Hand-over note: palletizing robot arm

The customer supplies handling equipment to builders of packaging lines, who bolt it into their own palletizing cells. They want a floor-mounted palletizing arm that takes boxes and sacks off a conveyor and stacks them on pallets. Volume: 300 a year.

**Work**
- 130 kg at the flange, gripper included; reach 2,485 mm from the base's axis to the flange's axis.
- The load stays level within 0.5° wherever it goes. The gripper turns about the vertical, at least 300° each way, with 125 N m.
- Swing at least 135°/s, gripper at least 240°/s. Repeatability ±0.5 mm.
- Cell layouts differ, so the blind sector round the base may be 20° at most.
- If power fails, the load stays up.
- If the control fails at full swing speed with a full load, something solid must stop the swing. Repairs afterwards are acceptable.

**Surroundings**
- Dusty halls with some splashing: IP54, 0 to 45 °C.
- Three-phase 380 V, 16 kW. Drives and controls stand in the customer's own cabinet; our side ends at connectors on the arm's base.
- Two air lines in 12 mm hose must reach a point on the outer arm from which the builder can supply his gripper.

**Fit**
- Their floor plates have eight M20 threads, at (±178, ±218) and (±218, ±178) mm from the centre.
- The fixed base, with its connectors but without the mating plugs, fits on 900 × 700 mm.
- The arm weighs 1,000 kg at most, because of the builders' hoists.
- Their grippers have ten M10 screws on a 125 mm circle, a 45 mm spigot and two 8 mm dowels on the same circle.

---

**What 130 kg at 2,485 mm asks**

1. *Lengths.* The shoulder stands 260 mm out from the waist axis and the flange 250 mm beyond the wrist pivot. Arms of 1,000 and 1,050 mm, opened to 149°, span 1,975 mm. Together that makes 2,485 mm, with the elbow still 31° from straight.

2. *Load cases.* The flange stays level, so the payload acts on the arms as if it hung at the wrist pivot.
   - Shoulder: 130 × 9.81 × 1.975 = 2.5 kN m. The arm's own weight brings this to an estimated 5.4 kN m.
   - Elbow: 130 × 9.81 × 1.05 = 1.3 kN m, about 2 kN m with forearm and wrist.
   - Waist: 130 × 2.485² = 800 kg m², an estimated 1,350 kg m² with the arm.

**Keeping the box level**

3. *Rods instead of a levelling motor.* A driven wrist would hold 130 × 9.81 × 0.25 = 319 N m all day, and would put another motor and reducer at the arm's end. Two passive parallelograms do the job without control, so four driven axes are enough. The rear rod runs from an anchor on the turntable to a plate at the elbow, the upper rod from there to a horn on the wrist.

4. *Elbow motor on the elbow.* A crank and third rod would keep motor and reducer, 66 kg, down at the shoulder. On the elbow they add 66 × 9.81 × 1.0 = 650 N m there. I accept that, and save a rod with its pivots.

5. *Levers.* The short sides are 639 and 442 mm. The lower parallelogram keeps at least 277 mm of effective lever. The upper one would fold flat at 37.6° of forearm rise, so the controller stops at 21°, where 442 × sin 16.6° = 126 mm remains. The payload then puts 319 / 0.126 = 2.5 kN into the upper rod. Buffers on the forearm meet the linkage at 22° up and 111° down.

6. *Pivots without play.* Each eye and hub has a pair of taper roller bearings, with a ground spacer and a chosen shim that leaves 0.02 to 0.04 mm of preload.

**Carrying the arm's weight at the shoulder**

7. *Springs.* The shoulder drive gives 35 × 101 × 0.85 = 3.0 kN m continuously, too little for 5.4. A counterweight on a 0.5 m lever would need 3,300 / (9.81 × 0.5) = 670 kg, which the mass limit rules out. A spring cylinder behind the shoulder pulls 19.6 kN on a 166 mm lever at full lean: 3.3 kN m. With the arm upright its line passes through the shoulder axis and it gives no moment. An estimated 2.7 kN m at most remains for the drive.

8. *Drives: need against supply.*

| Axis | Need | Continuous / peak |
|---|---|---|
| Waist | 1,350 × 2.69 / 0.6 = 6.1 kN m to reach full speed in 0.6 s | 2.8 / 7.0 kN m |
| Shoulder | 2.7 kN m held | 3.0 / 7.6 kN m |
| Elbow | about 2 kN m held | 3.1 / 7.8 kN m, set by the reducer |
| Flange | 125 N m | 220 / 660 N m |

   All four are brake servos on cycloidal reducers, whose own main bearings carry the joints. The shoulder's brake holds 72 × 101 = 7.3 kN m, more than the arm's weight even without springs. The motors add up to 15.3 kW.

**Swinging almost all the way round**

9. *Hollow waist.* Cables and air must rise through the axis, so the motor stands 160 mm beside it. It drives a hollow reducer through 30 and 98 teeth of module 2.5, and a tube of 86 mm bore passes through the middle. Backlash of 0.16 mm at the teeth becomes 0.16 / 122.5 / 35.61 × 2,485 = 0.09 mm at full reach.

10. *A stop that swings.* At the stop pin's radius of 262 mm, a 20° blind sector is 91 mm of arc. A 47 mm sleeve and two 30 mm buffers already fill more than that, so a fixed post loses. A dog on the base swings 13.5° to either side before it meets its buffer, which allows ±175°. After 25° a cast cheek takes the dog directly.

11. *A pin that bends.* The drive's peak puts 7,020 / 0.262 = 27 kN on the 40 mm pin. On a 44.5 mm lever that is about 190 MPa, which S355 holds. A loaded crash at full speed brings ½ × 1,350 × 2.69² = 4.9 kJ. Fully plastic at 345 MPa, the pin resists about 3.5 kN m, so it would have to bend by 4.9 / 3.5 = 1.4 rad, or 80°, and may break first. It is meant to be replaced with its sleeve and screw.

**Iron near the floor, aluminium far out**

12. *Castings.* At 300 a year, sand casting gives hollow boxes with hubs, pads and lugs in one piece. Weldments would need jigs, stress relief and the same machining; die-casting tools for pieces this large would not suit 300.
   - Base, turntable, lower arm, anchor, elbow plate, rods and spring barrel: ductile iron.
   - Forearm and wrist housing: aluminium A356, since their weight counts at the longest lever.

13. *Lower arm.* A box of about 250 × 126 mm with 10 mm walls has a section modulus near 450,000 mm³. Even 5.4 kN m gives only 12 MPa, so stiffness and casting set the walls.

14. *Forearm.* Walls are 11 mm, but 18 mm on the far side, which three core holes pierce.

**Cables, air and grease**

15. The trunk lies in a flat coil in the base and winds with the waist. Taken as pure twist, 175° over 1.51 m is 116° a metre. Above the deck it runs in conduit past shoulder and elbow. Both air lines end at couplings on a forearm bracket.

16. O-rings and lip seals close the grease rooms; gaskets close panel, hatches and base. Grease plugs at the inlet and outlet of each reducer let new grease push out the old.

**Making**
- Castings: sand-cast, then milled; both reducer seats of the lower arm in one set-up, so that the axes stay parallel.
- Pins, shafts, spacers: turned, with bearing seats ground.
- Waist gears: 42CrMo4, quenched and tempered, then finish-hobbed, so no later quench warps them.
- Covers and brackets: laser-cut sheet, folded where needed.
- Bought: servos, reducers, bearings, seals, buffers, connectors, clips, screws.

**Assembly and service**
1. Stop dog on the base; waist reducer with gear and cable tube into the base.
2. Turntable on top, screwed from below.
3. Shoulder reducer, then lower arm.
4. Spring cylinder, closed with threaded bars and pinned in; rod anchor; first two motors.
5. Forearm with its reducer, then elbow motor.
6. Wrist, built on the bench; elbow plate; both rods, with shims chosen for each pair.
7. Connector panel, harness, base cover, grease; zeros set with gauge pins.

Encoder board and backup cell come out through the rear panel while the robot stays bolted down.

**Check against the brief**
- Reach 2,485 mm: met.
- Payload 130 kg: to be tested; the shoulder's holding margin is only about 10%, so its effective torque over a full cycle must be worked out first.
- Level within 0.5°: to be tested; estimate 0.18° at worst, with the forearm raised, from the pivots' tolerances alone. The give under load must be added.
- Gripper torque and turn: met, 220 N m and ±360°.
- Speeds: 154 and 271°/s by ratio, to be tested. The motors must run at 2,990 and 3,660 rpm, above their rated speeds; the supplier must confirm their torque there.
- Repeatability: to be tested.
- Blind sector: met, 10°.
- Load held without power: met, the brakes hold 7.3 kN m against 5.4 at the shoulder and 50 × 171 = 8.6 against about 2 at the elbow.
- Swing crash: not shown. A thicker pin or an added absorber must be worked out, then tested.
- IP54 and 0 to 45 °C: to be tested. The base cover's open 6 mm drain lets dust in and needs a filter plug, which isn't in the model yet.
- 380 V, 16 kW: to be tested; the motors' ratings add up to 15.3 kW before losses, and the waist alone reaches 6.1 × 2.69 = 16.4 kW at the end of its run-up. A slower run-up or a power limit in the drives must be settled.
- Air lines: met, two 12 mm couplings on the forearm.
- Connectors on the base: met, on its rear panel.
- Floor and gripper patterns: met.
- Base: met, 717 × 564 mm.
- Mass: met. I specify 875 kg, the sum of the links.

Also open before release:
- Shoulder and elbow buffers cushion an overrun at set-up speed, not a full-speed crash; the controller's limits must prevent that. Those fail with the controller, so both motors have safety-rated encoders, and our installation manual must let the arm run only with a separate safety-rated monitor in the customer's cabinet. It watches both axes' angle and speed, and cuts the drives and drops the brakes before a buffer gets more than it can take. Its trip limits must be set from braking tests at full load before release. The customer must still be asked to fit it.
- The lower linkage buffer is not sized for a drive that keeps pushing at peak torque, and neither linkage buffer for the shoulder at its full 166°/s, or 2.90 rad/s: at full reach the payload alone brings ½ × 130 × (1.975 × 2.90)² = 2.1 kJ, and they take 320 J. The monitor must therefore also watch the forearm's angle to the horizontal, and trip early enough that the brakes have both axes almost at rest when the forearm meets either one.
- The springs reach an estimated 870 MPa and need high-grade spring steel, peened and preset. Their stress swings by up to 430 MPa, so the spring maker must work out their fatigue life.
- Reducer dimensions must be confirmed with the supplier.

The model still uses unconfirmed reducer dimensions.

design.py (build123d, millimetres) builds the pieces and their assembly, and ends with product, the parts list, where each made piece names the folder of its shop programs. Its other words: bodies: what moves as one, the first standing still; joins: how the copies of a body hold; joints: a tree, each at 0 in the pose drawn; stops: copies that meet at the end of a range; loops: pins that close a linkage; couples: gears, screws, belts and cables; followers: pushed along until they touch; springs: their two ends; order: each copy with the way it comes from, and how far; show: about six seconds of the product at work; stands: false if it is held, hung or bolted down; mounted: what a wall, door or bench holds; pushed: stays until it is moved on; yearly: how many are made in a year; spec: the ratings, loads, sizes and flows of such a product; drives: what moves each axis; tools: tool points with their payload; harnesses: wires and cables with their ends, holds and runs, cut to length; tolerances: datums, sizes and fits that matter, by piece. Part 1 of 5:

FILE: design.py
"""Four-axis palletizing robot: 130 kg load, 2485 mm reach."""

import math
from functools import cache
from types import SimpleNamespace as Sizes

from build123d import *


# Axes and pose
SHOULDER_X, SHOULDER_Z = 260, 630
ARM_LENGTH, FOREARM_LENGTH = 1000, 1050
FLANGE_X, FLANGE_Z = 250, -210  # from the wrist pivot
ARM_ANGLE, FOREARM_ANGLE = 109, 21  # from the horizontal
WAIST_RANGE, FLANGE_RANGE = 175, 360
ARM_RANGE = (3, 129)  # from the horizontal
ELBOW_RANGE = (24, 149)  # between the two arms; 149 gives the reach
REAR_LEVER = (-578, 273)  # short side of the lower parallelogram
FRONT_LEVER = (350, 270)  # short side of the upper parallelogram
FOREARM_STOPS = (22, -111)  # from the horizontal, a degree beyond the controller's limits; the upper parallelogram would lie flat at 37.6
REAR_ROD_Y, UPPER_ROD_Y = 225, 134  # the spring cylinder lies in the rear rod's plane
STOCK = 4  # left on castings where they are machined
DRAFT = 1.5

# Bought drives; z runs from the motor's side to the output. Flanges and shafts of the servos are standard;
BIG_SERVO = Sizes(side=176, flange=18, ribbed=125, length=228, cap=(82, 24), spigot=114.3, circle=200, screw=12, shaft=(35, 79), collar=8, key=(10, 3), tap=12, rotor=100, socket=108)
WRIST_SERVO = Sizes(side=100, flange=10, ribbed=95, length=162, cap=(84, 12), spigot=95, circle=115, screw=6, shaft=(24, 45), collar=5, key=(8, 3), tap=8, rotor=52, socket=75)
WAIST_REDUCER = Sizes(pilot=340, flange=416, case=(10, 50, 95, 130), circle=372, screws=12, screw=16, output=312, length=138, bore=136, discs=(50, 95), pins=330, pin=8, throw=2, cranks=216, crank=40, ball=16, posts=(92, 150, 34), out_circle=284, out_angles=(-27, -9, 9, 27), out_screw=12, out_depth=None)
ARM_REDUCER = Sizes(pilot=284, flange=325, case=(0, 25, 55, 110), circle=304, screws=16, screw=12, output=245, length=125, bore=38, discs=(44, 85), pins=254, pin=9, throw=2, cranks=128, crank=40, ball=16, posts=(52, 106, 24), out_circle=200, out_angles=(-27, -9, 9, 27), out_screw=16, out_depth=31)
WRIST_REDUCER = Sizes(pilot=133, flange=164, case=(0, 20, 40, 56), circle=145, screws=12, screw=6, output=110, length=63, bore=20, discs=(22, 42), pins=116, pin=4, throw=1, cranks=60, crank=18, ball=8, posts=(24, 46, 24), out_circle=80, out_angles=(-30, 0, 30), out_screw=10, out_depth=17)
RING_PINS = 40
PILOT_PLAY = 0.04  # the large pilots are cut to the middle of G7
SLOT_PLAY = 0.5  # a dowel beside a pilot takes only torque, so it stands in a radial slot
CORD, GROOVE_DEPTH, GROOVE_WIDTH = 3, 2.3, 4  # squeezed 23%
CASE_GROOVE, OUTPUT_RING, FLANGE_RING, CARRIER_RING, COVER_RING = 12, 165, 50, 303, 92

# End stops of shoulder and elbow
BUFFER, BUFFER_FLOOR, BUFFER_HOLES = (60, 35, 40), 5, (-15, 15)  # 29 of stroke above the screws' heads
STOP_LEAD, OVERRUN = 17, 0.5  # degrees from a block's middle to a buffer's face, and from the end of a range to the buffer
ZERO_PIN = 8  # each axis is mastered, as drawn, with a gauge pin through two reamed holes

# Base
BASE_TOP = 195
FOOT_REACH, FOOT_WIDTH, FOOT_HEIGHT = 362, 160, 35
FOOT_ANGLES = (45, 135, 225, 315)
ANCHOR_PAIR, BASE_DOWEL = (178, 218), 228
BOX_FACE, BOX_HALF, BOX_TOP = -400, 170, 160
DOG_X, DOG_Z, DOG_THICK, DOG_LENGTH, DOG_ENDS, DOG_PIVOT, DOG_SOCKET = -365, 217, 34, 120, (28, 20), 20, 25.5  # the faced dog has 0.5 of end play
DOG_SWING, DOG_SOLID = 13.5, 25  # it meets a buffer, then lies against the cast cheek right behind the stop pin
DOG_BUFFER, DOG_BUFFER_X, DOG_BUFFER_Z = Sizes(d=40, height=30, thread=8, stud=23), 32, 24
PEDESTAL_TOP, DOG_CHEEK_TOP, DOG_CHEEK_WALL, TUNNEL_HALF = DOG_Z + 3, 264, 22, 126
WAIST_ZERO, POST_TOP = (-304, -86), 288
PANEL_THICK, GASKET_THICK, GASKET_FITTED = 5, 2, 1.7
BASE_COVER_D, BASE_RECESS, BASE_DRAIN, GLIDE_THICK = 466, 9, (0, -200), 2

# Turntable
TABLE_BOTTOM, CARRIER_TOP, DECK_TOP, DECK_RADIUS = 285, 290, 385, 300
CHEEK_RADIUS, RIM = 180, 14
GUSSET_X, GUSSET_BLEND = (174, 186), 40
MODULE, PINION_TEETH, WHEEL_TEETH = 2.5, 30, 98
WAIST_MOTOR_OFFSET, WAIST_MOTOR_ANGLE, WAIST_MOTOR_Z = MODULE * (PINION_TEETH + WHEEL_TEETH) / 2, -130, 425
WHEEL_Z, WHEEL_WIDTH, WHEEL_PLAY = 335, 25, 0.5
TUBE_D, TUBE_BORE, TUBE_TOP = 100, 86, 440
STOP_RADIUS, STOP_D, STOP_DEPTH, STOP_REACH, STOP_BOSS = 262, 40, 70, 55, 84
TRUNNION_X, TRUNNION_SPAN, TRUNNION_D = -348, 286, 25
SADDLE_TOP, ANCHOR_FOOT = 695, 30

# Shoulder and elbow share their levels along y
MOTOR_Y, WEB_Y, SEAL_Y, REDUCER_Y, CHEEK_Y = -105, -35, -42, -20, 55
CASE_Y, OUTPUT_Y = REDUCER_Y + ARM_REDUCER.case[1], REDUCER_Y + ARM_REDUCER.length

# Lower arm
COLLAR_Y, ARM_NEAR, ARM_PARTING, ARM_FLOOR, ARM_FAR = 58, 72, 100, 138, 198
ARM_HUB, ARM_HEAD, ARM_WALL, HUB_FLOOR = 153, 160, 10, 120
WINDOWS, WINDOW = (388, 600), (112, 58, 24)
CRANK, CRANK_Y, CRANK_D, CRANK_DEPTH = 170, 203, 35, 36
SHOULDER_STOP_ANGLE, SHOULDER_STOP_RADIUS, SHOULDER_STOP_Y = 253, 215, 90
ELBOW_STOP_ANGLE, ELBOW_STOP_RADIUS, ELBOW_STOP_Y = 196, 213, 52.5
SHOULDER_ZERO_ANGLE, SHOULDER_ZERO_RADIUS, ELBOW_ZERO_RADIUS = 75, 187, 196

# Forearm; its sections are x, bottom, top, far side, near side
FOREARM_PARTING = -30
FOREARM_ROWS = [(0, -180, 180, 30, -124), (30, -176, 184, 30, -126), (130, -134, 186, 30, -126), (240, -94, 174, 28, -120), (380, -72, 157, 20, -106),
                (510, -65, 141, 10, -94), (715, -67, 109, 2, -85), (895, -71, 80, -1, -79), (1020, -73, 73, -3, -77), (FOREARM_LENGTH, -73, 73, -3, -77)]
CUP_RADIUS, CUP_FLOOR, FOREARM_GATE = 163, -40, -181
BRACKET_Y, POST_Y = -96, 45
LINK_BUFFER = Sizes(d=50, height=60, thread=10, stud=28)  # takes the loaded forearm's 320 J at full speed in 26 of stroke, with 24 kN
SHEET, BEND_RADIUS = 3, 3

# Wrist
POT_RADIUS, POT_TOP, POT_BOTTOM, NOSE_RADIUS, NOSE_PILOT = 105, 62, -104, 82, 160
HORN_NEAR, HORN_FAR, WRIST_SEAT = 55, 105, 56
HORN_FACE, HORN_FRONT, HORN_ARC = 56, 320, (-88, 548, 484)  # its ribbed side, the foot of its front edge, centre and radius of its rear edge
HORN_BACK, HORN_WEBS = 100, (28, 16)
WRIST_MOTOR_Z, WRIST_REDUCER_Z = -70, -125
POT_DRAIN, POT_DRAIN_Z = 8, -91  # empties the gutter round the motor's seat

# Pivots: bore, outside and width of bearings and seals
EYE_BEARING, EYE_SEAL, EYE_WIDTH, EYE_RADIUS = (30, 55, 17), (40, 55, 7), 54, 42
HUB_BEARING, HUB_SEAL, HUB_WIDTH, HUB_RADIUS, HUB_CORE = (50, 90, 21.75), (70, 90, 10), 80, 70, 80
RACEWAY = 15.996  # half angle of the cups of 32006 and 30210
TAPER_INSIDES = {EYE_BEARING: Sizes(cone=17, cup=13, corner=1, roller=5.9, rollers=19, lean=14.064, apex=-76.837, middle=87.448),
                 HUB_BEARING: Sizes(cone=20, cup=17, corner=1.5, roller=9.4, rollers=20, lean=14.12, apex=-127.99, middle=143.474)}
EYE_SEAT, HUB_SEATS, EAR_GAP = 25, (33, 42), 2
RING_PRESS, DRAW = 0.03, 1  # outer rings sit in N7 bores; pins and shafts end short, so that their screws clamp cones, spacer and shim solid
SHIM = 0.5  # as drawn; seats and bearings within their bands ask for 0.35 to 1.35
THICK_EAR, THIN_EAR = 50, 24
PLATE_HUB_Y = 203
GEAR_BEARING, DRIVE_SEAL, WRIST_SEAL = (100, 125, 13), (50, 72, 8), (35, 52, 7)

# Spring cylinder, along x from its trunnions
BARREL_PITCH, BARREL_D, BARREL_BORE = 136, 140, 128
BARREL_REAR, SPRING_SEAT, BARREL_FRONT, BARREL_NOSE, ROD_GUIDE = -164, 335, 361, 370, 62
GUIDE_D, GUIDE_SEAT = 52, 345
END_PLATE, END_PLATE_THICK = (190, 290), 10
BARREL_SPAN, BARREL_FLANGE = 172, 15
PISTON_HOME, PISTON_THICK, PISTON_RECESS, ROD_SEAT, ROD_D, ROD_LENGTH = -160, 14, 17, 34, 25, 512
ROD_BUSH, ROD_WIPER, TRUNNION_SEAL = (25, 28, 25), (25, 37, 6), (25, 37, 7)
YOKE_BEARING, CIRCLIP = (35, 72, 28), Sizes(thick=2.5, groove=75, slot=2.65, back=6.4, lug=7.8, gap=9.6, hole=3)  # 22207 with seals, and DIN 472 for a bore of 72
LINER_D, LINER_WALL, LINER_PLAY, LINER_SEAT, GUIDE_FLANGE = 120, 2.5, 0.6, 341, 4

X, Y, Z = Vector(1, 0, 0), Vector(0, 1, 0), Vector(0, 0, 1)
ADD, CUT, KEEP = Mode.ADD, Mode.SUBTRACT, Mode.INTERSECT
PITCH = {3: 0.5, 4: 0.7, 5: 0.8, 6: 1, 8: 1.25, 10: 1.5, 12: 1.75, 16: 2}
CLEARANCE = {3: 3.4, 4: 4.5, 5: 5.5, 6: 6.6, 8: 9, 10: 11, 12: 13.5, 16: 17.5}
HEAD = {3: 5.5, 4: 7, 5: 8.5, 6: 10, 8: 13, 10: 16, 12: 18, 16: 24}
LEAD_IN, DRILL_POINT = 0.8, 118


# ---------------------------------------------------------------- features


def polar(radius, angle, centre=(0, 0)):
    return centre[0] + radius * math.cos(math.radians(angle)), centre[1] + radius * math.sin(math.radians(angle))


def on(point, out, across=None):
    """A place whose z points out of a face."""
    return Plane(origin=point, z_dir=out, x_dir=across or (X if abs(Vector(out).X) < 1e-6 else None)).location


def over(place, height=0):
    """The place so far along its z, turned over."""
    return place * Pos(0, 0, height) * Rot(180, 0, 0)


def ring(place, circle, count, start=0):
    return [place * Pos(*polar(circle / 2, start + 360 * k / count)) for k in range(count)]


def outline(*corners):
    """A polygon; a third number rounds that corner."""
    with BuildSketch(mode=Mode.PRIVATE) as sketch:
        Polygon(*[corner[:2] for corner in corners], align=None)
        for x, y, *radius in corners:
            if radius:
                fillet(sketch.vertices().sort_by_distance((x, y, 0))[0], radius[0])
    return sketch.sketch


def oblong(x0, x1, y0, y1, *radius):
    return outline((x0, y0, *radius), (x1, y0, *radius), (x1, y1, *radius), (x0, y1, *radius))


def belt(*wheels):
    """The outline of a belt laid anticlockwise round circles (x, y, radius); it passes inside those with a negative radius."""
    spans = []
    for (x0, y0, r0), (x1, y1, r1) in zip(wheels, wheels[1:] + wheels[:1]):
        normal = math.degrees(math.atan2(y1 - y0, x1 - x0) - math.acos((r0 - r1) / math.hypot(x1 - x0, y1 - y0)))
        spans.append((Vector(polar(r0, normal, (x0, y0))), Vector(polar(r1, normal, (x1, y1)))))
    with BuildSketch(mode=Mode.PRIVATE) as sketch:
        with BuildLine():
            for (start, end), (onward, _) in zip(spans, spans[1:] + spans[:1]):
                Line(start, end)
                TangentArc(end, onward, tangent=end - start)
        make_face()
    return sketch.sketch


def disc(radius, centre=(0, 0)):
    with BuildSketch(mode=Mode.PRIVATE) as sketch:
        with Locations(centre):
            Circle(radius)
    return sketch.sketch


def prism(sketch, axis, start, end, mode=ADD, draft=0, edge=0):
    """Extrudes a sketch along X (drawn in y, z), Y (x, z) or Z (x, y), with draft toward its end and a radius round that end."""
    plane, way = {"X": (Plane.YZ.offset(start), X), "Y": (Plane.XZ.offset(-start), Y), "Z": (Plane.XY.offset(start), Z)}[axis]
    way = way * math.copysign(1, end - start)
    solid = Solid.extrude(plane * sketch.face(), way * abs(end - start))
    if draft:
        solid = solid.draft([face for face in solid.faces() if abs(face.normal_at().dot(way)) < 0.5], Plane(plane.origin, z_dir=way), draft)
    if edge:
        solid = solid.fillet(edge, solid.faces().sort_by(Axis((0, 0, 0), way))[-1].edges())
    add(solid, mode=mode)


def parted(sketch, parting, ends, mode=ADD, edge=0):
    """Extrudes a sketch both ways along Y from the parting of a mould, with draft."""
    for end in ends:
        prism(sketch, "Y", parting, end, mode, -2 * DRAFT if mode == CUT else DRAFT, edge)


def spin(profile, place=Location(), mode=ADD):
    """Revolves a profile of (radius, height) about the z of a place, or of several."""
    with Locations(*(place if isinstance(place, list) else [place])):
        add(Solid.revolve(Plane.XZ * outline(*profile).face(), 360, Axis.Z), mode=mode)


def peg(d, start, end, place=Location(), mode=ADD, draft=0):
    spin([(0, start), (d / 2, start), (d / 2 - abs(end - start) * math.tan(math.radians(draft)), end), (0, end)], place, mode)


def blend(radius):
    """Rounds the corners that the last feature made."""
    fillet(edges(Select.NEW), radius)


def across(x=0, z=0):
    """A place whose z is the y axis through x, z."""
    return on((x, 0, z), Y)


def contour(steps, mouths=()):
    """The (radius, z) line of turned steps [(diameter, from, to), ...], with a lead-in on each free corner, or at the mouths of a bore; a cone bridges a gap."""
    sign, line = -1 if mouths else 1, []
    for k, (d, start, end) in enumerate(steps):
        for z, other, way in ((start, k - 1, 1), (end, k + 1, -1)):
            free = z in mouths if mouths else not 0 <= other < len(steps) or d - steps[other][0] > 3 * LEAD_IN and z in steps[other][1:]
            line += [(d / 2 - sign * LEAD_IN, z), (d / 2, z + way * LEAD_IN)][::way] if free else [(d / 2, z)]
    return line


def cut(name, kind, places, d, depth, through=False, cored=0, pitch=None):
    """A machined feature. face and flat take stock off above their place; bore, counterbore, undercut, countersink, groove, slot, drill, ream and tap go down from it."""
    return Sizes(name=name, kind=kind, places=places if isinstance(places, list) else [places], d=d, depth=depth, through=through, cored=cored, pitch=pitch or PITCH.get(d))


def dowel_slot(d):
    """Grips a dowel along y and leaves it free along x."""
    return oblong(-d / 2 - SLOT_PLAY, d / 2 + SLOT_PLAY, -d / 2, d / 2, d / 2 - SLOT_PLAY)


def machine(cuts):
    point = 1 / math.tan(math.radians(DRILL_POINT / 2))
    for c in cuts:
        if c.kind == "flat":
            with Locations(*c.places):
                prism(oblong(-c.d[0] / 2, c.d[0] / 2, -c.d[1] / 2, c.d[1] / 2, 10), "Z", 0, c.depth, CUT)
            continue
        if c.kind == "slot":
            with Locations(*c.places):
                prism(dowel_slot(c.d), "Z", -c.depth, 0, CUT)
            continue
        r, deep = c.d / 2, -c.depth
        if c.kind == "face":
            profile = [(0, c.depth), (r, c.depth), (r, 0), (0, 0)]
        elif c.kind == "bore":
            profile = [(0, 0), (r + LEAD_IN, 0), (r, -LEAD_IN), (r, deep), (0, deep)]
        elif c.kind == "countersink":
            profile = [(0, 0), (r, 0), (0, -r)]
        elif c.kind == "groove":
            profile = [(r + side * GROOVE_WIDTH / 2, z) for side, z in ((-1, 0), (1, 0), (1, deep), (-1, deep))]
        elif c.through or c.kind in ("counterbore", "undercut"):
            profile = [(0, 0), (r, 0), (r, deep), (0, deep)]
        elif c.kind == "drill":
            profile = [(0, 0), (r, 0), (r, deep), (0, deep - r * point)]
        else:
            core, bottom = pilot_hole(c)
            profile = [(0, 0), (r, 0), (r, deep), (core / 2, deep), (core / 2, -bottom), (0, -bottom - core / 2 * point)]
        spin(profile, c.places, CUT)


def pilot_hole(c):
    """Diameter and depth of the drill that goes before a tap or reamer."""
    return (c.d - c.pitch, c.depth + 3 * c.pitch) if c.kind == "tap" else (c.d - (0.25 if c.d > 6 else 0.15), c.depth + 2)


def turned(sizes):
    """A turned piece from its outside steps, its inside steps and its holes."""
    ends = sizes.outside[0][1], sizes.outside[-1][2]
    with BuildPart() as piece:
        spin([(0, ends[0]), *contour(sizes.outside), (0, ends[1])])
        if sizes.inside:
            line = contour(sizes.inside, ends)
            spin([(0, line[0][1]), *line, (0, line[-1][1])], mode=CUT)
        machine(sizes.cuts)
    return piece.part


def round_piece(outside, inside=(), cuts=()):
    return Sizes(outside=outside, inside=inside, cuts=cuts)


def folded(corners, thickness, radius):
    """The section of a bent sheet whose middle runs through the corners."""
    with BuildSketch(mode=Mode.PRIVATE) as sketch:
        with BuildLine():
            FilletPolyline(*corners, radius=radius + thickness / 2)
        trace(line_width=thickness)
    return sketch.sketch


def section(x, low, high, far, near, slope):
    """A full, rounded section of the forearm; both halves lean in from the parting by slope."""
    halves = []
    for side in (near, far):
        lean = min(slope * abs(side - FOREARM_PARTING), 0.3 * (high - low))
        halves.append(Edge.make_bezier((x, FOREARM_PARTING, high), *[(x, side, high - lean)] * 3, *[(x, side, low + lean)] * 3, (x, FOREARM_PARTING, low)))
    return Wire(halves)


def round_end(row, way):
    """Rows that close a loft in a half circle about the middle of its last section."""
    x, low, high, far, near = row
    rows = []
    for share in (0.12, 0.2, 0.3, 0.4, 0.5, 0.6, 0.7, 0.8, 0.87, 0.93, 0.97, 0.99):
        width = 1 - 1.3 * (1 - share) ** 4
        rows.append((x + way * high * math.sqrt(1 - share**2), low * share, high * share, *[FOREARM_PARTING + (side - FOREARM_PARTING) * width for side in (far, near)]))
    return rows[::-way]


def even(rows, count):
    """Rows at even steps, on curves that pass through the given ones and never overshoot them."""
    steps = [math.hypot(b[0] - a[0], max(abs(v - u) for u, v in zip(a[1:], b[1:]))) for a, b in zip(rows, rows[1:])]
    rates = [[(v - u) / h for u, v in zip(a, b)] for a, b, h in zip(rows, rows[1:], steps)]
    slopes = [rates[0], *([2 * p * q / (p + q) if p * q > 0 else 0 for p, q in zip(a, b)] for a, b in zip(rates, rates[1:])), rates[-1]]
    spaced = []
    for i in range(count):
        s, k = i * sum(steps) / (count - 1), 0
        while k < len(steps) - 1 and s > steps[k]:
            s, k = s - steps[k], k + 1
        t, h = s / steps[k], steps[k]
        spaced.append([(1 + 2 * t) * (1 - t) ** 2 * a + t * (1 - t) ** 2 * h * p + t * t * (3 - 2 * t) * b + t * t * (t - 1) * h * q for a, b, p, q in zip(rows[k], rows[k + 1], slopes[k], slopes[k + 1])])
    return spaced


def beam(rows, count):
    """A smooth solid through rows of (x, bottom, top, far side, near side)."""
    rows, sections = even(rows, count), []
    for k, row in enumerate(rows):
        a, b = rows[max(k - 1, 0)], rows[min(k + 1, count - 1)]
        steep = min(math.hypot(1, max(abs(b[1] - a[1]), abs(b[2] - a[2])) / (b[0] - a[0])), 4)
        sections.append(section(*row, steep * math.tan(math.radians(DRAFT + 1))))
    return Solid.make_loft(sections)


# ---------------------------------------------------------------- places

SHOULDER = (SHOULDER_X, SHOULDER_Z)
ELBOW = polar(ARM_LENGTH, ARM_ANGLE, SHOULDER)
WRIST_PIVOT = polar(FOREARM_LENGTH, FOREARM_ANGLE, ELBOW)
ANCHOR_PIN = (SHOULDER_X + REAR_LEVER[0], SHOULDER_Z + REAR_LEVER[1])
CRANK_PIN = polar(CRANK, ARM_ANGLE + 90, SHOULDER)
SPRING_HOME = SHOULDER_X - CRANK - TRUNNION_X  # trunnions to crank pin with the arm upright
SPRING_STROKE = math.dist(CRANK_PIN, (TRUNNION_X, SHOULDER_Z)) - SPRING_HOME
BARREL_TILT = math.degrees(math.atan2(SHOULDER_Z - CRANK_PIN[1], CRANK_PIN[0] - TRUNNION_X))

ARM = Pos(SHOULDER_X, 0, SHOULDER_Z) * Rot(0, -ARM_ANGLE, 0)
PLATE = Pos(ELBOW[0], 0, ELBOW[1])
FOREARM = PLATE * Rot(0, -FOREARM_ANGLE, 0)
WRIST = Pos(WRIST_PIVOT[0], 0, WRIST_PIVOT[1])
ANCHOR = Pos(ANCHOR_PIN[0], REAR_ROD_Y, SADDLE_TOP)
REAR_ROD = Pos(ANCHOR_PIN[0], REAR_ROD_Y, ANCHOR_PIN[1]) * Rot(0, -ARM_ANGLE, 0)
UPPER_ROD = PLATE * Pos(FRONT_LEVER[0], UPPER_ROD_Y, FRONT_LEVER[1]) * Rot(0, -FOREARM_ANGLE, 0)
BARREL = Pos(TRUNNION_X, REAR_ROD_Y, SHOULDER_Z) * Rot(0, BARREL_TILT, 0)
PLUNGER = BARREL * Pos(SPRING_STROKE, 0, 0)


def up(height):
    return Pos(0, 0, height)


def case_holes(place, unit):
    return ring(place, unit.circle, unit.screws)


def output_holes(place, unit):
    return [hole for angle in unit.out_angles for hole in ring(place, unit.out_circle, 3, angle)]


def servo_holes(place, servo):
    return ring(place, servo.circle, 4, 45)


def servo_seat(name, place, servo, cored, faced):
    """place: the motor's own, with z along its shaft."""
    face = over(place)
    return [cut(f"{name} motor face", "face", face, faced, STOCK + 1, cored=cored), cut(f"{name} motor pilot", "bore", face, servo.spigot, 6, cored=cored),
            cut(f"{name} motor screws", "tap", servo_holes(face, servo), servo.screw, 2 * servo.screw + 2)]


def drive_seat(name, axis):
    """The seats of motor, lip seal and reducer case, alike in the turntable's cheek and the forearm's hub."""
    return [*servo_seat(name, axis * up(MOTOR_Y), BIG_SERVO, 58, 240),
            cut(f"{name} seal seat", "bore", over(axis, MOTOR_Y + 6), DRIVE_SEAL[1], SEAL_Y - MOTOR_Y - 6, cored=58),
            cut(f"{name} reducer face", "face", axis * up(CASE_Y), ARM_REDUCER.flange + 3, STOCK + 1, cored=ARM_REDUCER.pilot - 12),
            cut(f"{name} reducer pilot", "bore", axis * up(CASE_Y), ARM_REDUCER.pilot + PILOT_PLAY, CASE_Y - REDUCER_Y + 1, cored=ARM_REDUCER.pilot - 12),
            cut(f"{name} reducer screws", "tap", case_holes(axis * up(CASE_Y), ARM_REDUCER), ARM_REDUCER.screw, 23)]


def o_ring_seat(places, bore, cored=0):
    return cut("O-ring seat", "counterbore", places, bore + 2 * CORD, GROOVE_DEPTH, cored=cored)


def hub_seat(inner):
    """Two taper roller bearings, a seal and a cover. inner: the hub's open face, with z into the hub."""
    mouth, back = over(inner), inner * up(HUB_WIDTH)
    return [cut("hub face", "face", mouth, 2 * HUB_RADIUS + 4, STOCK + 1, cored=76), cut("cover face", "face", back, 2 * HUB_RADIUS + 4, STOCK + 1, cored=76),
            cut("inner bearing seat", "bore", mouth, HUB_BEARING[1] - RING_PRESS, HUB_SEATS[0], cored=HUB_CORE), o_ring_seat(back, COVER_RING, HUB_CORE),
            cut("outer bearing seat", "bore", back * up(-GROOVE_DEPTH), HUB_BEARING[1] - RING_PRESS, HUB_SEATS[1] - GROOVE_DEPTH, cored=HUB_CORE),
            cut("cover screws", "tap", cover_holes(back), 5, 12)]


def cover_holes(place):
    return ring(place, 116, 4, 45)


def shaft_holes(place):
    return ring(place, 94, 6)


def nose_holes(place):
    return ring(place, 184, 8, 22.5)


def trunnion_holes(place):
    return ring(place, 58, 4, 45)


def countersunk(places, thickness):
    """Holes for screws ISO 10642 M5."""
    return [cut("screw holes", "drill", places, CLEARANCE[5], thickness, through=True), cut("countersinks", "countersink", places, 11.2, 5.6)]


def grease_ports(places, depth):
    return [cut("grease ports", "tap", places, 10, 10, pitch=1), cut("grease ways", "drill", places, 6, depth, through=True)]


def buffer_seats(block, radius, y, lengthwise):
    """The two sides of a wedge-shaped stop block; the face of each buffer lies on a radius of the axis."""
    return [block * Rot(0, -side * STOP_LEAD, 0) * on((radius, y, -side * BUFFER[2]), Z * side, lengthwise) for side in (-1, 1)]


def buffer_holes(seats):
    return [seat * Pos(x, 0) for seat in seats for x in BUFFER_HOLES]


def stop_block(inner, outer, stock=0):
    corners = [polar(BUFFER[2] - stock, STOP_LEAD - 90, polar(radius, STOP_LEAD)) for radius in (outer, inner)]
    return outline(*corners, *[(x, -z) for x, z in corners[::-1]])


def clip(size, screw, out, toward):
    """A cable clip: its size, and its place on the screw's axis, with x toward the loop."""
    return Sizes(size=size, place=on(screw, out, Vector(toward)))


def clip_offset(size):
    """From the screw's seat to the middle of the loop."""
    return Vector(size / 2 + 10, 0, size / 2 + 2)


def clip_screws(clips):
    return cut("clip screws", "tap", [c.place for c in clips], 6, 14)


TRUNK, CONDUIT, WRIST_CONDUIT, POWER_LEAD, ENCODER_LEAD = 35, 41, 20, 18, 9  # what the clips hold
CONDUIT_BORES = {CONDUIT: 31, WRIST_CONDUIT: 15, POWER_LEAD: 13}  # corrugated PA12; the main one is as thick as its two air hoses ask
BASE_CLIP = clip(TRUNK, (-186, -76, 70), -Z, (0.8, 0.6, 0))  # leads the trunk into its coil
TRUNK_CLIP = clip(TRUNK, (clip_offset(TRUNK).Z, clip_offset(TRUNK).X, TUBE_TOP + 28), -X, -Y)
DECK_CLIP = clip(CONDUIT, (134, 250, 389), Z, (-0.96, 0.28, 0))
WINDOW_CLIP = clip(CONDUIT, (-28, 110, 494), (0.48, 0.64, 0.6), (0.8, -0.6, 0))  # starts the conduit down toward the deck, clear of the arm's stop lugs
ARM_CLIPS = [clip(CONDUIT, (300, 208, 0), Y, (-0.28, 0, 0.96)), clip(CONDUIT, (600, 122, 140), Z, Y), clip(CONDUIT, (660, 122, 140), Z, Y)]
POST_CLIPS = [clip(CONDUIT, (32, POST_Y, 220), -Y, (-0.34, 0, 0.94)), clip(CONDUIT, (104, POST_Y, 228), -Y, (0.1, 0, 1))]
LUG_CLIPS = [clip(POWER_LEAD, (330, -22, 178), Y, Z), clip(ENCODER_LEAD, (262, -22, 184), Y, Z)]
SHELF_CLIP = clip(CONDUIT, (672, -52, 146), Z, (0.6, 0.8, 0))
BRACKET_CLIPS = [clip(POWER_LEAD, (672, BRACKET_Y - SHEET, 10), -Y, Z), clip(ENCODER_LEAD, (680, BRACKET_Y - SHEET, 62), -Y, -Z)]
STRIP_CLIP = clip(WRIST_CONDUIT, (842, BRACKET_Y - SHEET, 26), -Y, (-0.17, 0, -0.98))  # it and the wrist's clip aim below the pivot, so that the conduit bows to the outside of the bend
WRIST_PAD_Y = -103
WRIST_CLIP = clip(WRIST_CONDUIT, (134, WRIST_PAD_Y - SHEET, 0), -Y, (-0.26, 0, 0.97))


# ---------------------------------------------------------------- base

PANEL = on((BOX_FACE, 0, BOX_TOP / 2), -X, -Y)  # x across the box, y up
PANEL_HOLES = [(x, y) for x in (-157, 157) for y in (-40, 40)] + [(x, y) for x in (-60, 60) for y in (-69, 69)]
ANCHOR_HOLES = [(sx * a, sy * b) for sx in (1, -1) for sy in (1, -1) for a, b in (ANCHOR_PAIR, ANCHOR_PAIR[::-1])]
COVER_SEAT, BASE_COVER_HOLES = over(Location(), BASE_RECESS), ring(Location(), 448, 8, 22.5)
BASE_EARTH = on((-174, 62, 110), -Z)
DOG_SEAT, DOG_TAPER = Pos(DOG_X, 0, DOG_Z), math.degrees(math.asin((DOG_ENDS[0] - DOG_ENDS[1]) / DOG_LENGTH))


def dog_flank(side, swing):
    """Its x runs along the foot of the dog's flank, when the dog has swung so far to that side."""
    return DOG_SEAT * Rot(0, 0, side * (swing - DOG_TAPER)) * Pos(0, side * DOG_ENDS[0])


DOG_BUFFERS = [dog_flank(side, DOG_SWING) * on((DOG_BUFFER_X, side * DOG_BUFFER.height, DOG_BUFFER_Z), Y * -side) for side in (-1, 1)]
BOX_PADS = [Pos(x, -126, BOX_TOP + 4) for x in (-386, -360)]
BASE_CUTS = [
    cut("sole", "flat", on((-60, 0, 0), -Z), (720, 590), STOCK + 1),
    cut("cover recess", "counterbore", over(Location()), BASE_COVER_D + 2, BASE_RECESS, cored=424),
    cut("drain", "flat", on((0, 247, 3), -Z), (24, 50), 3),  # lets out what drips through the cover
    cut("cover screws", "tap", [COVER_SEAT * hole for hole in BASE_COVER_HOLES], 5, 16, through=True),
    cut("anchor holes for M20", "drill", [on((x, y, 0), -Z) for x, y in ANCHOR_HOLES], 22, FOOT_HEIGHT, through=True),
    cut("floor dowels", "ream", [on((s * BASE_DOWEL, -s * BASE_DOWEL, 0), -Z) for s in (1, -1)], 12, FOOT_HEIGHT, through=True),
    cut("jacking screws", "tap", [on((s * BASE_DOWEL, s * BASE_DOWEL, 0), -Z) for s in (1, -1)], 16, FOOT_HEIGHT, through=True),
    cut("reducer face", "face", up(BASE_TOP), 460, STOCK + 1, cored=330),
    cut("reducer pilot", "bore", up(BASE_TOP), WAIST_REDUCER.pilot + PILOT_PLAY, 44, cored=330),
    cut("reducer screws", "tap", case_holes(up(BASE_TOP), WAIST_REDUCER), WAIST_REDUCER.screw, 29),
    cut("washer seats", "face", [Pos(x, y, FOOT_HEIGHT - 2) for x, y in ANCHOR_HOLES], 38, 3, cored=22),
    cut("dog floor", "flat", DOG_SEAT * Pos(35, 0), (140, 88), STOCK + 1),
    cut("dog screw socket", "counterbore", DOG_SEAT, DOG_PIVOT, DOG_SOCKET),
    cut("dog screw", "tap", DOG_SEAT * up(-DOG_SOCKET), 16, 26),
    *[cut("buffer seat", "flat", dog_flank(side, DOG_SWING) * Pos(DOG_BUFFER_X, side * (DOG_BUFFER.height - 18)), (DOG_BUFFER.d + 20, 36), DOG_CHEEK_TOP - DOG_Z + 1) for side in (-1, 1)],
    *[cut("abutment", "flat", dog_flank(side, DOG_SOLID) * Pos(84, -side * 16), (88, 32), DOG_CHEEK_TOP - DOG_Z + 1) for side in (-1, 1)],
    cut("buffer studs", "tap", [over(seat, -DOG_CHEEK_WALL) for seat in DOG_BUFFERS], DOG_BUFFER.thread, DOG_CHEEK_WALL, through=True),
    cut("zero hole", "ream", Pos(*WAIST_ZERO, POST_TOP), ZERO_PIN, 16),
    cut("accessory threads", "tap", BOX_PADS, 6, 10),
    cut("panel face", "flat", PANEL, (370, 190), STOCK + 3),
    cut("panel screws", "tap", [PANEL * Pos(*hole) for hole in PANEL_HOLES], 6, 14),
    cut("earth lug seat", "face", BASE_EARTH, 44, STOCK + 1),
    cut("earth screw", "tap", BASE_EARTH, 5, 10),
    clip_screws([BASE_CLIP]),
]


def base_outside():
    with BuildPart() as gusset:
        prism(oblong(205, 305, -8, 8), "Z", FOOT_HEIGHT - 5, 166, draft=DRAFT)
        prism(outline((200, 20), (296, 20), (224, 164), (200, 164)), "Y", -10, 10, KEEP)
    with BuildPart() as base:
        spin([(0, -STOCK), (257, -STOCK), (256.5, 12, 4), (249, 16, 4), (239, 160, 30), (227, 178, 10), (226, BASE_TOP + STOCK), (0, BASE_TOP + STOCK)])
        half = FOOT_WIDTH / 2
        with Locations(*[Rot(0, 0, angle) for angle in FOOT_ANGLES]):
            prism(outline((200, -half, 10), (FOOT_REACH, -half, 74), (FOOT_REACH, half, 74), (200, half, 10)), "Z", -STOCK, FOOT_HEIGHT, draft=2, edge=5)
            blend(3)
            with Locations((0, half - 14), (0, 14 - half)):
                add(gusset.part)
        box = [(BOX_FACE - STOCK - 2, -BOX_HALF, 14), (-342, -BOX_HALF, 16), (-321, -TUNNEL_HALF, 16), (-180, -TUNNEL_HALF, 14)]
        prism(outline(*box, *[(x, -y, r) for x, y, r in box[::-1]]), "Z", -STOCK, BOX_TOP, draft=1.1, edge=6)
        pedestal = [(-393, -26, 12), (-364, -42, 8), (-364, -87, 8), (-320, -110, 12), (-267, -116, 8)]
        prism(outline(*pedestal, *[(x, -y, r) for x, y, r in pedestal[::-1]]), "Z", BOX_TOP - 10, PEDESTAL_TOP, draft=1.1)  # carries the stop dog between two buffers
        blend(3)
        for side in (-1, 1):
            seat, back = DOG_BUFFER.height - STOCK, DOG_BUFFER.height + DOG_CHEEK_WALL
            cheek = [(17, seat, 5), (58, seat, 6), (58, 8, 5), (89, 14, 5), (109, back + 13, 6), (64, back + 13, 8), (45, back, 8), (21, back, 5)]
            with Locations(dog_flank(side, DOG_SWING) * up(-DOG_Z)):
                prism(outline(*[(x, side * y, r) for x, y, r in cheek[::side]]), "Z", PEDESTAL_TOP - 4, DOG_CHEEK_TOP, draft=1.1, edge=3)
            blend(3)
        with Locations(WAIST_ZERO):
            prism(oblong(-12, 12, -11, 11, 5), "Z", DOG_CHEEK_TOP - 4, POST_TOP, draft=1.1, edge=3)  # post of the zero hole
        peg(16, -8, 0, BOX_PADS, draft=5)
        with Locations(Rot(0, 0, -90)):
            prism(oblong(220, 236, -14, 14, 4), "Z", 150, 190, draft=2, edge=2)
    return base.part


def base_room():
    """Open to the floor, to the reducer and to the connector panel"""
    with BuildPart() as room:
        spin([(0, -STOCK - 1), (212, -STOCK - 1), (214, 16, 4), (236, 22, 8), (227, 156, 16), (166, 156), (165, BASE_TOP + STOCK + 1), (0, BASE_TOP + STOCK + 1)])
        tunnel = [(BOX_FACE - 10, -147), (-356, -147, 10), (-337, 18 - TUNNEL_HALF, 20), (-180, 18 - TUNNEL_HALF)]
        prism(outline(*tunnel, *[(x, -y, *r) for x, y, *r in tunnel[::-1]]), "Z", 20, 141)
        hollow = [(-336, -20, 10), (-350, -34, 10), (-350, -72, 12), (-290, -72, 12)]
        prism(outline(*hollow, *[(x, -y, r) for x, y, r in hollow[::-1]]), "Z", 135, 186, edge=8)
        for x, y, z in (BASE_CLIP.place.position, (BASE_EARTH * up(STOCK)).position):
            peg(40, 160, z, Pos(x, y), CUT, draft=4)
    return room.part


def make_base():
    with BuildPart() as base:
        add(base_outside())
        add(base_room(), mode=CUT)
        machine(BASE_CUTS)
    return base.part


# ---------------------------------------------------------------- turntable

WAIST_MOTOR = Rot(0, 0, WAIST_MOTOR_ANGLE) * Pos(WAIST_MOTOR_OFFSET, 0, WAIST_MOTOR_Z) * Rot(0, 180, 0)
WAIST_CASE = over(Location(), CARRIER_TOP)
WAIST_CARRIER = over(Rot(0, 0, WAIST_MOTOR_ANGLE + 180), CARRIER_TOP)
SHOULDER_AXIS = across(*SHOULDER)
STOP_SEAT = on((STOP_RADIUS, 0, TABLE_BOTTOM), -Z)
TRUNNIONS = [on((TRUNNION_X, REAR_ROD_Y + side * TRUNNION_SPAN / 2, SHOULDER_Z), Y * side) for side in (-1, 1)]
ANCHOR_SCREWS = [Pos(x, y) for x in (-66, 66) for y in (-114, 114)]
ANCHOR_DOWELS = [Pos(20, -114), Pos(10, 114)]
SHOULDER_STOP = Pos(SHOULDER_X, 0, SHOULDER_Z) * Rot(0, -SHOULDER_STOP_ANGLE, 0)
SHOULDER_BUFFERS = buffer_seats(SHOULDER_STOP, SHOULDER_STOP_RADIUS, SHOULDER_STOP_Y, Y)
CARRIER_DOWEL = Pos(WAIST_REDUCER.out_circle / 2, 0)
# Three eye bolts DIN 580 M16 under a spreader surround the centre of gravity of the folded robot
LIFTING_EYES = [Pos(-142, -259, DECK_TOP), Pos(172, 222, DECK_TOP), Pos(-128, 298, DECK_TOP + 11)]
CHEEK_THREAD, SKIRT_PAD = on((SHOULDER_X + CHEEK_RADIUS + 1, -10, SHOULDER_Z), X), Rot(0, 0, -79) * Pos(268, 0, 335)
SHOULDER_PORTS = [over(SHOULDER_AXIS, WEB_Y - 8) * Pos(*polar(120, angle)) for angle in (-18, 162)]
WAIST_PORTS = [Pos(*polar(100, angle), DECK_TOP + 6) for angle in (-62, 160)]
TURNTABLE_CUTS = [
    cut("underside", "face", over(Location(), TABLE_BOTTOM), 366, STOCK + 1, cored=250),
    cut("stop seat", "face", STOP_SEAT, 124, STOCK + 1),
    cut("carrier pilot", "bore", over(Location(), TABLE_BOTTOM), WAIST_REDUCER.output + PILOT_PLAY, CARRIER_TOP - TABLE_BOTTOM, cored=250),
    cut("O-ring groove", "groove", WAIST_CASE, CARRIER_RING + CORD, GROOVE_DEPTH),
    cut("bearing shoulder", "face", over(Location(), WHEEL_Z + WHEEL_WIDTH + WHEEL_PLAY), 116, STOCK + 1, cored=88),
    cut("tube seat", "bore", over(Location(), WHEEL_Z + WHEEL_WIDTH + WHEEL_PLAY), TUBE_D, DECK_TOP - WHEEL_Z - WHEEL_WIDTH + 1, cored=88),
    cut("carrier screws", "tap", output_holes(WAIST_CARRIER, WAIST_REDUCER), WAIST_REDUCER.out_screw, 26),
    cut("dowel slot", "slot", WAIST_CARRIER * CARRIER_DOWEL, 10, 15),
    cut("zero holes", "ream", [on((*WAIST_ZERO, DECK_TOP - 20), -Z), across(*polar(SHOULDER_ZERO_RADIUS, SHOULDER_ZERO_ANGLE, SHOULDER)) * up(CHEEK_Y)], ZERO_PIN, 20, through=True),
    cut("stop pin seat", "bore", STOP_SEAT, STOP_D, STOP_DEPTH),
    cut("stop screw", "tap", STOP_SEAT * up(-STOP_DEPTH), 12, 24),
    *servo_seat("waist", WAIST_MOTOR, BIG_SERVO, 90, 236),
    *drive_seat("shoulder", SHOULDER_AXIS),
    cut("anchor seats", "flat", [ANCHOR * Pos(-3, side * 115) for side in (-1, 1)], (200, 70), STOCK + 1),
    cut("anchor screws", "tap", [ANCHOR * hole for hole in ANCHOR_SCREWS], 12, 23),
    cut("anchor dowels", "ream", [ANCHOR * hole for hole in ANCHOR_DOWELS], 10, 15),
    cut("trunnion bores", "ream", TRUNNIONS, TRUNNION_D, 56, through=True),
    cut("trunnion screws", "tap", [hole for place in TRUNNIONS for hole in trunnion_holes(place)], 5, 12),
    cut("buffer screws", "tap", buffer_holes(SHOULDER_BUFFERS), 6, 13),
    cut("lifting threads", "tap", LIFTING_EYES, 16, 32, through=True),
    cut("accessory threads", "tap", [CHEEK_THREAD, SKIRT_PAD * on((0, 0, 0), X)], 10, 12),
    *grease_ports(SHOULDER_PORTS, 24), *grease_ports(WAIST_PORTS, 26),
    clip_screws([TRUNK_CLIP, DECK_CLIP, WINDOW_CLIP]),
]


def servo_flange(servo, more=0):
    half, corner = servo.side / 2 + more, servo.side * 0.42 + more
    return outline(*[tuple(Vector(half, y).rotate(Axis.Z, turn))[:2] for turn in range(0, 360, 90) for y in (-corner, corner)])


def scoop(inset):
    """The leaning cone that sweeps from the deck's edge up to the cheek."""
    with BuildPart() as cone:
        for z, centre, radius in ((360, 0, DECK_RADIUS), (846, 180, 426)):
            with BuildSketch(Plane(origin=(centre, 0, z), x_dir=-X)):
                Circle(radius - inset)
        loft(ruled=True)
    return cone.part


def cheek_profile(inset):
    """Cheek, ridge and saddle as seen along the shoulder axis."""
    with BuildSketch(mode=Mode.PRIVATE) as sketch:
        add(belt((*SHOULDER, CHEEK_RADIUS - inset), (-135, 1091, -400 - inset), (-375, 661, 30 - inset), (-345, 560, 60 - inset), (-228, 392, 30 - inset), (150, 392, 30 - inset)))
        add(oblong(-120, 480, 365, 535 + inset / 2))
    return sketch.sketch


@cache
def turntable_casting():
    with BuildPart() as bay:  # the open side of the cheek, round the motor
        prism(cheek_profile(RIM), "Y", -340, 120)
        prism(outline((-420, 113), (-122, 114), (72, -8), (86, WEB_Y), (500, WEB_Y), (500, -350), (-420, -350)), "Z", DECK_TOP, 840, KEEP)
    with BuildPart() as front_bay:
        add(scoop(RIM + 2))
        prism(oblong(-430, -100, 60, 130), "Z", 370, 720)
        add(bay.part, mode=KEEP)
    with BuildPart() as limits:
        add(scoop(0))
        prism(oblong(-430, -100, 85, 135), "Z", 361, 720)
    with BuildPart() as pocket:
        spin([(170, 270), (219, 270), (219, 370, 8), (170, 370, 8)])
        with Locations(Rot(0, 0, WAIST_MOTOR_ANGLE)):
            prism(oblong(0, 240, -62, 62), "Z", 260, 380, CUT)
    with BuildPart() as block:
        with Locations(SHOULDER_STOP):
            prism(stop_block(SHOULDER_STOP_RADIUS - BUFFER[1] / 2, 290), "Y", SHOULDER_STOP_Y - BUFFER[0] / 2 - 1, SHOULDER_STOP_Y + BUFFER[0] / 2 + 1)
        split(bisect_by=Plane.XY.offset(DECK_TOP - 5))
    with BuildPart() as gusset:  # its head blends into the shoulder motor's pad
        (rear, front), foot, pad = GUSSET_X, DECK_TOP - 5, SHOULDER_Z - BIG_SERVO.side / 2 - 2
        head, reach = pad + 20, front + GUSSET_BLEND + 5
        prism(outline((WEB_Y + 5, foot), (WEB_Y + 5, head), (MOTOR_Y + 1, head), (MOTOR_Y + 1, pad - 10, GUSSET_BLEND), (-215, foot)), "X", rear, reach)
        prism(outline((rear, foot), (front, foot), (front, pad, GUSSET_BLEND), (reach, pad), (reach, head), (rear, head)), "Y", -220, 0, KEEP)
    with BuildPart() as table:
        prism(cheek_profile(0), "Y", -330, 135)
        prism(outline((-420, 135), (-420, 85), (-126, 85), (72, -36), (160, -58), (160, -100), (-110, -100), (-110, -340), (500, -340), (500, CHEEK_Y), (80, CHEEK_Y), (68, 19), (-116, 135)), "Z", 350, 840, KEEP)
        lip = outline((140, 350), (140, 830), (-57, 830), (-68, 640, 500), (-150, 440, 190), (-335, 372), (-335, 350))
        prism(lip, "X", -430, 510, KEEP)
        peg(700, 350, DECK_TOP)
        add(limits.part, mode=KEEP)
        add(front_bay.part, mode=CUT)
        prism(outline((-62, DECK_TOP), (72, DECK_TOP), (72, 605, 50), (-62, 605, 50)), "Y", -110, 130, CUT)  # way for the harness
        # gear case with its ring of ribs, the stop boss, a pad and the ear of the zero hole
        spin([(0, TABLE_BOTTOM - STOCK), (180, TABLE_BOTTOM - STOCK), (180, TABLE_BOTTOM), (232, TABLE_BOTTOM), (232, 365), (0, 365)])
        blend(6)
        with PolarLocations(0, 16):
            prism(outline((225, 288), (236, 288), (294, 362), (225, 362)), "Y", -5, 5)
        half = STOP_BOSS / 2
        prism(outline((220, -half), (STOP_RADIUS + 34, -half, 32), (STOP_RADIUS + 34, half, 32), (220, half)), "Z", TABLE_BOTTOM - STOCK, 364)
        with Locations(SKIRT_PAD):
            prism(oblong(-43, 0, -14, 14, 4), "Z", 29, -29, edge=3)
        prism(belt((*WAIST_ZERO, 13), (-258, -73, 26)), "Z", DECK_TOP - 20, DECK_TOP)
        spin([(0, -30), (24, -30, 4), (24, 0), (0, 0)], LIFTING_EYES[0])  # an ear, on which the eye bolt turns clear of the waist motor's pad
        # motor pads and the cheek's ribs
        with Locations(over(WAIST_MOTOR)):
            prism(servo_flange(BIG_SERVO, 2), "Z", DECK_TOP - WAIST_MOTOR_Z - 5, STOCK)
        blend(5)
        with Locations((SHOULDER_X, 0, SHOULDER_Z)):
            prism(servo_flange(BIG_SERVO, 2), "Y", WEB_Y + 5, MOTOR_Y - STOCK)
            blend(5)
            with Locations(*[Rot(0, -angle, 0) for angle in (-42, 0, 45, 90)]):
                prism(oblong(80, 170, -5, 5), "Y", WEB_Y + 5, -56)
            prism(oblong(-85, -75, 70, 150), "Y", WEB_Y + 5, -56)
            prism(oblong(-5, 5, -250, -80), "Y", WEB_Y + 5, -70)
            with Locations(Rot(0, -SHOULDER_ZERO_ANGLE, 0)):
                prism(oblong(170, SHOULDER_ZERO_RADIUS + 10, -13, 13, 6), "Y", CHEEK_Y - 20, CHEEK_Y)
        add(gusset.part)
        # saddle of the spring cylinder
        prism(outline((-258, 125), (-60, 125), (-60, 275), (-150, 343), (-300, 343), (-300, 300)), "Z", 364, 396)
        prism(outline((-150, 368), (-150, 400), (-240, 600, 100), (-240, 688), (-402, 688), (-402, 540, 60), (-296, 368)), "Y", 317, 341)
        for side in (-1, 1):
            with Locations(ANCHOR * Pos(0, side * 115)):
                prism(oblong(-84, 84, -24, 24, 6), "Z", STOCK, -38, edge=5)
        peg(100, -55, 0, TRUNNIONS)
        # bosses of the harness and the grease ports
        x, y, z = TRUNK_CLIP.place.position
        prism(oblong(y - 14, y + 14, 380, z + 14, 5), "X", x + 34, 90)
        peg(24, -35, 0, TRUNK_CLIP.place)
        prism(oblong(-70, -30, 81, 101, 4), "Z", 462, 490)
        peg(24, -26, 0, WINDOW_CLIP.place)
        peg(26, -12, 0, [DECK_CLIP.place, *SHOULDER_PORTS, *WAIST_PORTS])
        # cored rooms of the gears and the shoulder reducer
        spin([(0, 270), (129, 270), (129, 368, 3), (54, 368), (54, WHEEL_Z + WHEEL_WIDTH - STOCK), (44, WHEEL_Z + WHEEL_WIDTH - STOCK), (44, DECK_TOP - 3), (48, DECK_TOP + 1), (0, DECK_TOP + 1)], mode=CUT)
        peg(92, -STOCK - 1, 120, WAIST_MOTOR, CUT)
        add(pocket.part, mode=CUT)
        add(drive_room(SHOULDER_AXIS), mode=CUT)
        prism(outline((110, 392, 8), (292, 392, 8), (356, 466, 5), (SHOULDER_X, 446, 150), (110, 508, 8)), "Y", CHEEK_Y + 1, WEB_Y + RIM, CUT, edge=4)
        add(block.part)
    return table.part


def drive_room(axis):
    """The cored room of a shoulder or elbow reducer and its input gear"""
    pilot = ARM_REDUCER.pilot / 2 - STOCK
    with BuildPart() as room:
        spin([(0, MOTOR_Y - STOCK - 1), (29, MOTOR_Y - STOCK - 1), (32, REDUCER_Y - 2), (46, REDUCER_Y - 2), (49, MOTOR_Y + 20, 8), (76, MOTOR_Y + 20, 8), (79, REDUCER_Y - 2),
              (pilot - 1, REDUCER_Y - 2), (pilot, CASE_Y + STOCK), (165, CASE_Y + STOCK), (166, CHEEK_Y + 1), (0, CHEEK_Y + 1)], axis)
    return room.part


def make_turntable():
    with BuildPart() as table:
        add(turntable_casting())
        machine(TURNTABLE_CUTS)
    return table.part


# ---------------------------------------------------------------- lower arm

ARM_AXES = [across(), across(ARM_LENGTH)]
CRANK_SEAT = on((0, CRANK_Y, CRANK), Y)
PLATE_SHAFT = ARM_AXES[1] * up(ARM_FLOOR - 3)

ELBOW_STOP = Pos(ARM_LENGTH, 0, 0) * Rot(0, -ELBOW_STOP_ANGLE, 0)
ELBOW_BUFFERS, ELBOW_BLOCK_Y = buffer_seats(ELBOW_STOP, ELBOW_STOP_RADIUS, ELBOW_STOP_Y, X), ELBOW_STOP_Y - BUFFER[1] / 2
# Grease that enters on the motor's side passes through the reducer and leaves here
ARM_PORTS = [ARM_AXES[0] * up(HUB_FLOOR), ARM_AXES[1] * Pos(*polar(74, 60), ARM_FLOOR)]
LUG_Y = COLLAR_Y + 3
SHAFT_FLANGE = 116
ARM_CUTS = [
    cut("output pilots", "bore", [over(axis, OUTPUT_Y - 8) for axis in ARM_AXES], ARM_REDUCER.output + PILOT_PLAY, 8),
    o_ring_seat([over(axis, OUTPUT_Y) for axis in ARM_AXES], OUTPUT_RING),
    cut("screw seats", "face", [axis * up(ARM_FLOOR) for axis in ARM_AXES], 236, STOCK + 1),
    cut("output screws", "drill", [hole for axis in ARM_AXES for hole in output_holes(axis * up(ARM_FLOOR), ARM_REDUCER)], CLEARANCE[ARM_REDUCER.out_screw], ARM_FLOOR - OUTPUT_Y, through=True),
    cut("shaft pilot", "bore", ARM_AXES[1] * up(ARM_FLOOR), SHAFT_FLANGE, 3),
    cut("shaft screws", "tap", shaft_holes(PLATE_SHAFT), 10, 17),
    cut("crank face", "face", CRANK_SEAT, 84, STOCK + 1),
    cut("crank pin seat", "bore", CRANK_SEAT, CRANK_D, CRANK_DEPTH),
    cut("crank screw", "tap", CRANK_SEAT * up(-CRANK_DEPTH), 16, 26),
    *[cut("buffer seat", "flat", seat * on((0, side * (BUFFER[1] / 2 + 1), 12), Y * -side), (BUFFER[0] + 24, 24), BUFFER[1] + 2) for side, seat in zip((-1, 1), ELBOW_BUFFERS)],
    cut("buffer screws", "tap", buffer_holes(ELBOW_BUFFERS), 6, 13),
    cut("zero holes", "ream", [over(across(*polar(SHOULDER_ZERO_RADIUS, SHOULDER_ZERO_ANGLE - ARM_ANGLE)), LUG_Y), ELBOW_STOP * over(across(ELBOW_ZERO_RADIUS), ELBOW_BLOCK_Y)], ZERO_PIN, 10),
    cut("grease ports", "tap", ARM_PORTS[0], 10, HUB_FLOOR - OUTPUT_Y, through=True, pitch=1), *grease_ports(ARM_PORTS[1], ARM_FLOOR - OUTPUT_Y),
    cut("clip seats", "flat", [on((c.place.position.X, ARM_PARTING - 6, c.place.position.Z + 12), Y) for c in ARM_CLIPS[1:]], (54, 24), 44),
    clip_screws(ARM_CLIPS),
]


def arm_outline(inset=0):
    return belt((0, 0, ARM_HUB - inset), (38, -98, 94 - inset), (520, -1319, -1200 - inset), (770, -436, -320 - inset), (ARM_LENGTH, 0, ARM_HEAD - inset), (810, 430, -300 - inset), (205, 313, -180 - inset), (0, CRANK - 8, 44 - inset))


def lug(angle, inner, outer, parting, ends):
    """A small lug on a hub, drafted both ways from the parting."""
    with Locations(Rot(0, -angle, 0)):
        parted(outline((inner, -16), (outer, -13, 6), (outer, 13, 6), (inner, 16)), parting, ends)


def stop_lug(angle, side, outer, parting, ends):
    """Its face lies on the radius at angle; a ramp backs it on one side."""
    with Locations(Rot(0, -angle, 0)):
        parted(outline(*[(172, 0), (outer, 0, 4), (outer, 20 * side, 10), (160, 64 * side)][::side]), parting, ends)


@cache
def arm_outside():
    with BuildPart() as back:  # the far side falls away toward both ends
        prism(arm_outline(), "Y", ARM_PARTING, ARM_FAR + 10, draft=DRAFT)
        prism(outline((-200, 90), (1170, 90), (1170, 146), (800, ARM_FAR, 400), (-46, ARM_FAR, 80), (-200, 130)), "Z", -220, 220, KEEP)
        fillet([edge for edge in back.edges() if min((edge @ t).Y for t in (0, 1)) > 130 and sum(edge in face.edges() and face.normal_at().Y > 0.5 for face in back.faces()) == 1], 16)
    with BuildPart() as arm:
        add(back.part)
        prism(arm_outline(), "Y", ARM_PARTING, ARM_NEAR, draft=DRAFT, edge=10)
        for axis, radius in zip(ARM_AXES, (CHEEK_RADIUS - 2, ARM_HEAD - 2)):
            spin([(0, ARM_PARTING + 9), (radius - 0.5, ARM_PARTING + 9, 4), (radius, ARM_PARTING), (radius - 1, COLLAR_Y, 3), (0, COLLAR_Y)], axis)
        for side, end in zip((1, -1), ARM_RANGE):
            stop_lug(SHOULDER_STOP_ANGLE + side * (STOP_LEAD + OVERRUN) - end, side, 228, ARM_PARTING, (LUG_Y, SHOULDER_STOP_Y + BUFFER[0] / 2))
        for angle, outer in ((SHOULDER_ZERO_ANGLE - ARM_ANGLE, SHOULDER_ZERO_RADIUS + 11), (201, 194)):
            lug(angle, 160, outer, ARM_PARTING, (LUG_Y, ARM_PARTING + 6))
        with Locations(ELBOW_STOP):
            prism(stop_block(ELBOW_STOP_RADIUS - BUFFER[0] / 2, ELBOW_STOP_RADIUS + BUFFER[0] / 2, 3), "Y", ARM_NEAR + 4, ELBOW_BLOCK_Y, draft=DRAFT)
        peg(64, ARM_FLOOR, CRANK_Y + STOCK, across(0, CRANK), draft=DRAFT)
        peg(34, -14, 0, ARM_CLIPS[0].place, draft=10)
        parted(oblong(ARM_LENGTH + ARM_HEAD - 12, ARM_LENGTH + ARM_HEAD + 1, -22, 22, 3), ARM_PARTING, (ARM_NEAR + 3, ARM_PARTING + 4))  # pad for the gate
        for c in ARM_CLIPS[1:]:
            x, y, z = c.place.position
            parted(oblong(x - 16, x + 16, 124, z + 3), ARM_PARTING, (ARM_PARTING - 5, y + 14))
        for axis, radius in zip(ARM_AXES, (130, 137)):
            spin([(0, COLLAR_Y - 1), (147, COLLAR_Y - 1), (145.5, OUTPUT_Y - 8, 3), (118, OUTPUT_Y - 8), (116, ARM_PARTING), (0, ARM_PARTING)], axis, CUT)
            spin([(0, ARM_FLOOR + STOCK), (radius - 3, ARM_FLOOR + STOCK, 6), (radius, ARM_FAR + 12), (0, ARM_FAR + 12)], axis, CUT)
        spin([(0, HUB_FLOOR), (74, HUB_FLOOR, 8), (78, ARM_FAR), (0, ARM_FAR)], ARM_AXES[0], CUT)
    return arm.part


def arm_room(prints=0):
    """The box is hollow between its hubs; the core comes out through the two windows."""
    with BuildPart() as room:
        for end in (ARM_NEAR + ARM_WALL, ARM_FAR - ARM_WALL):
            prism(arm_outline(ARM_WALL), "Y", ARM_PARTING, end, draft=DRAFT, edge=6)
        # the near wall thickens under the elbow's stop block, and the far wall follows the back
        prism(outline((60, 70), (660, 70), (730, ARM_NEAR + 16), (836, ARM_NEAR + 16), (836, 174), (680, 200), (60, 200)), "Z", -200, 200, KEEP)
        peg(314, 0, 200, ARM_AXES[0], CUT)
        for x in WINDOWS:
            prism(oblong(x - WINDOW[0] / 2, x + WINDOW[0] / 2, -WINDOW[1] / 2, WINDOW[1] / 2, WINDOW[2]), "Y", ARM_NEAR + ARM_WALL + 2, ARM_NEAR - 1 - prints, draft=2)
    return room.part


def make_lower_arm():
    with BuildPart() as arm:
        add(arm_outside())
        add(arm_room(), mode=CUT)
        machine(ARM_CUTS)
    return arm.part


# ---------------------------------------------------------------- forearm

ELBOW_AXIS = across()
WRIST_HUB = on((FOREARM_LENGTH, 0, 0), -Y)
BRACKET_SCREWS = [on((x, BRACKET_Y, z), -Y) for x, z in ((652, 60), (700, 6), (870, 26))]
POST_SCREWS = [on((x, POST_Y, z), Y) for x, z in ((165, 128), (222, 112))]
ELBOW_PORTS = [over(ELBOW_AXIS, CUP_FLOOR - 6) * Pos(*polar(122, angle)) for angle in (-105, 100)]
CUP_PAD = over(ELBOW_AXIS, CUP_FLOOR - 16) * Rot(0, 0, -134) * Pos(154, 0)
ELBOW_ZERO_ANGLE, ELBOW_ZERO_Y = ELBOW_STOP_ANGLE + ARM_ANGLE - FOREARM_ANGLE, ELBOW_BLOCK_Y - 6


def link_seat(pivot, stop, contact, push):
    """A buffer's seat in the forearm's plane y = 0. With the forearm at stop, its face meets contact, which is taken level from the pivot, and pushes toward the angle push."""
    return Pos(pivot, 0, 0) * Rot(0, stop, 0) * Pos(contact[0], 0, contact[1]) * Rot(0, 90 - push, 0) * up(-LINK_BUFFER.height)


# Two lugs on the far side carry the linkage's buffers: the rising forearm meets the upper rod's rear eye, the sinking one the horn's rear edge
LEVER_ANGLE, HORN_PUSH = math.degrees(math.atan2(FRONT_LEVER[1], FRONT_LEVER[0])), -60
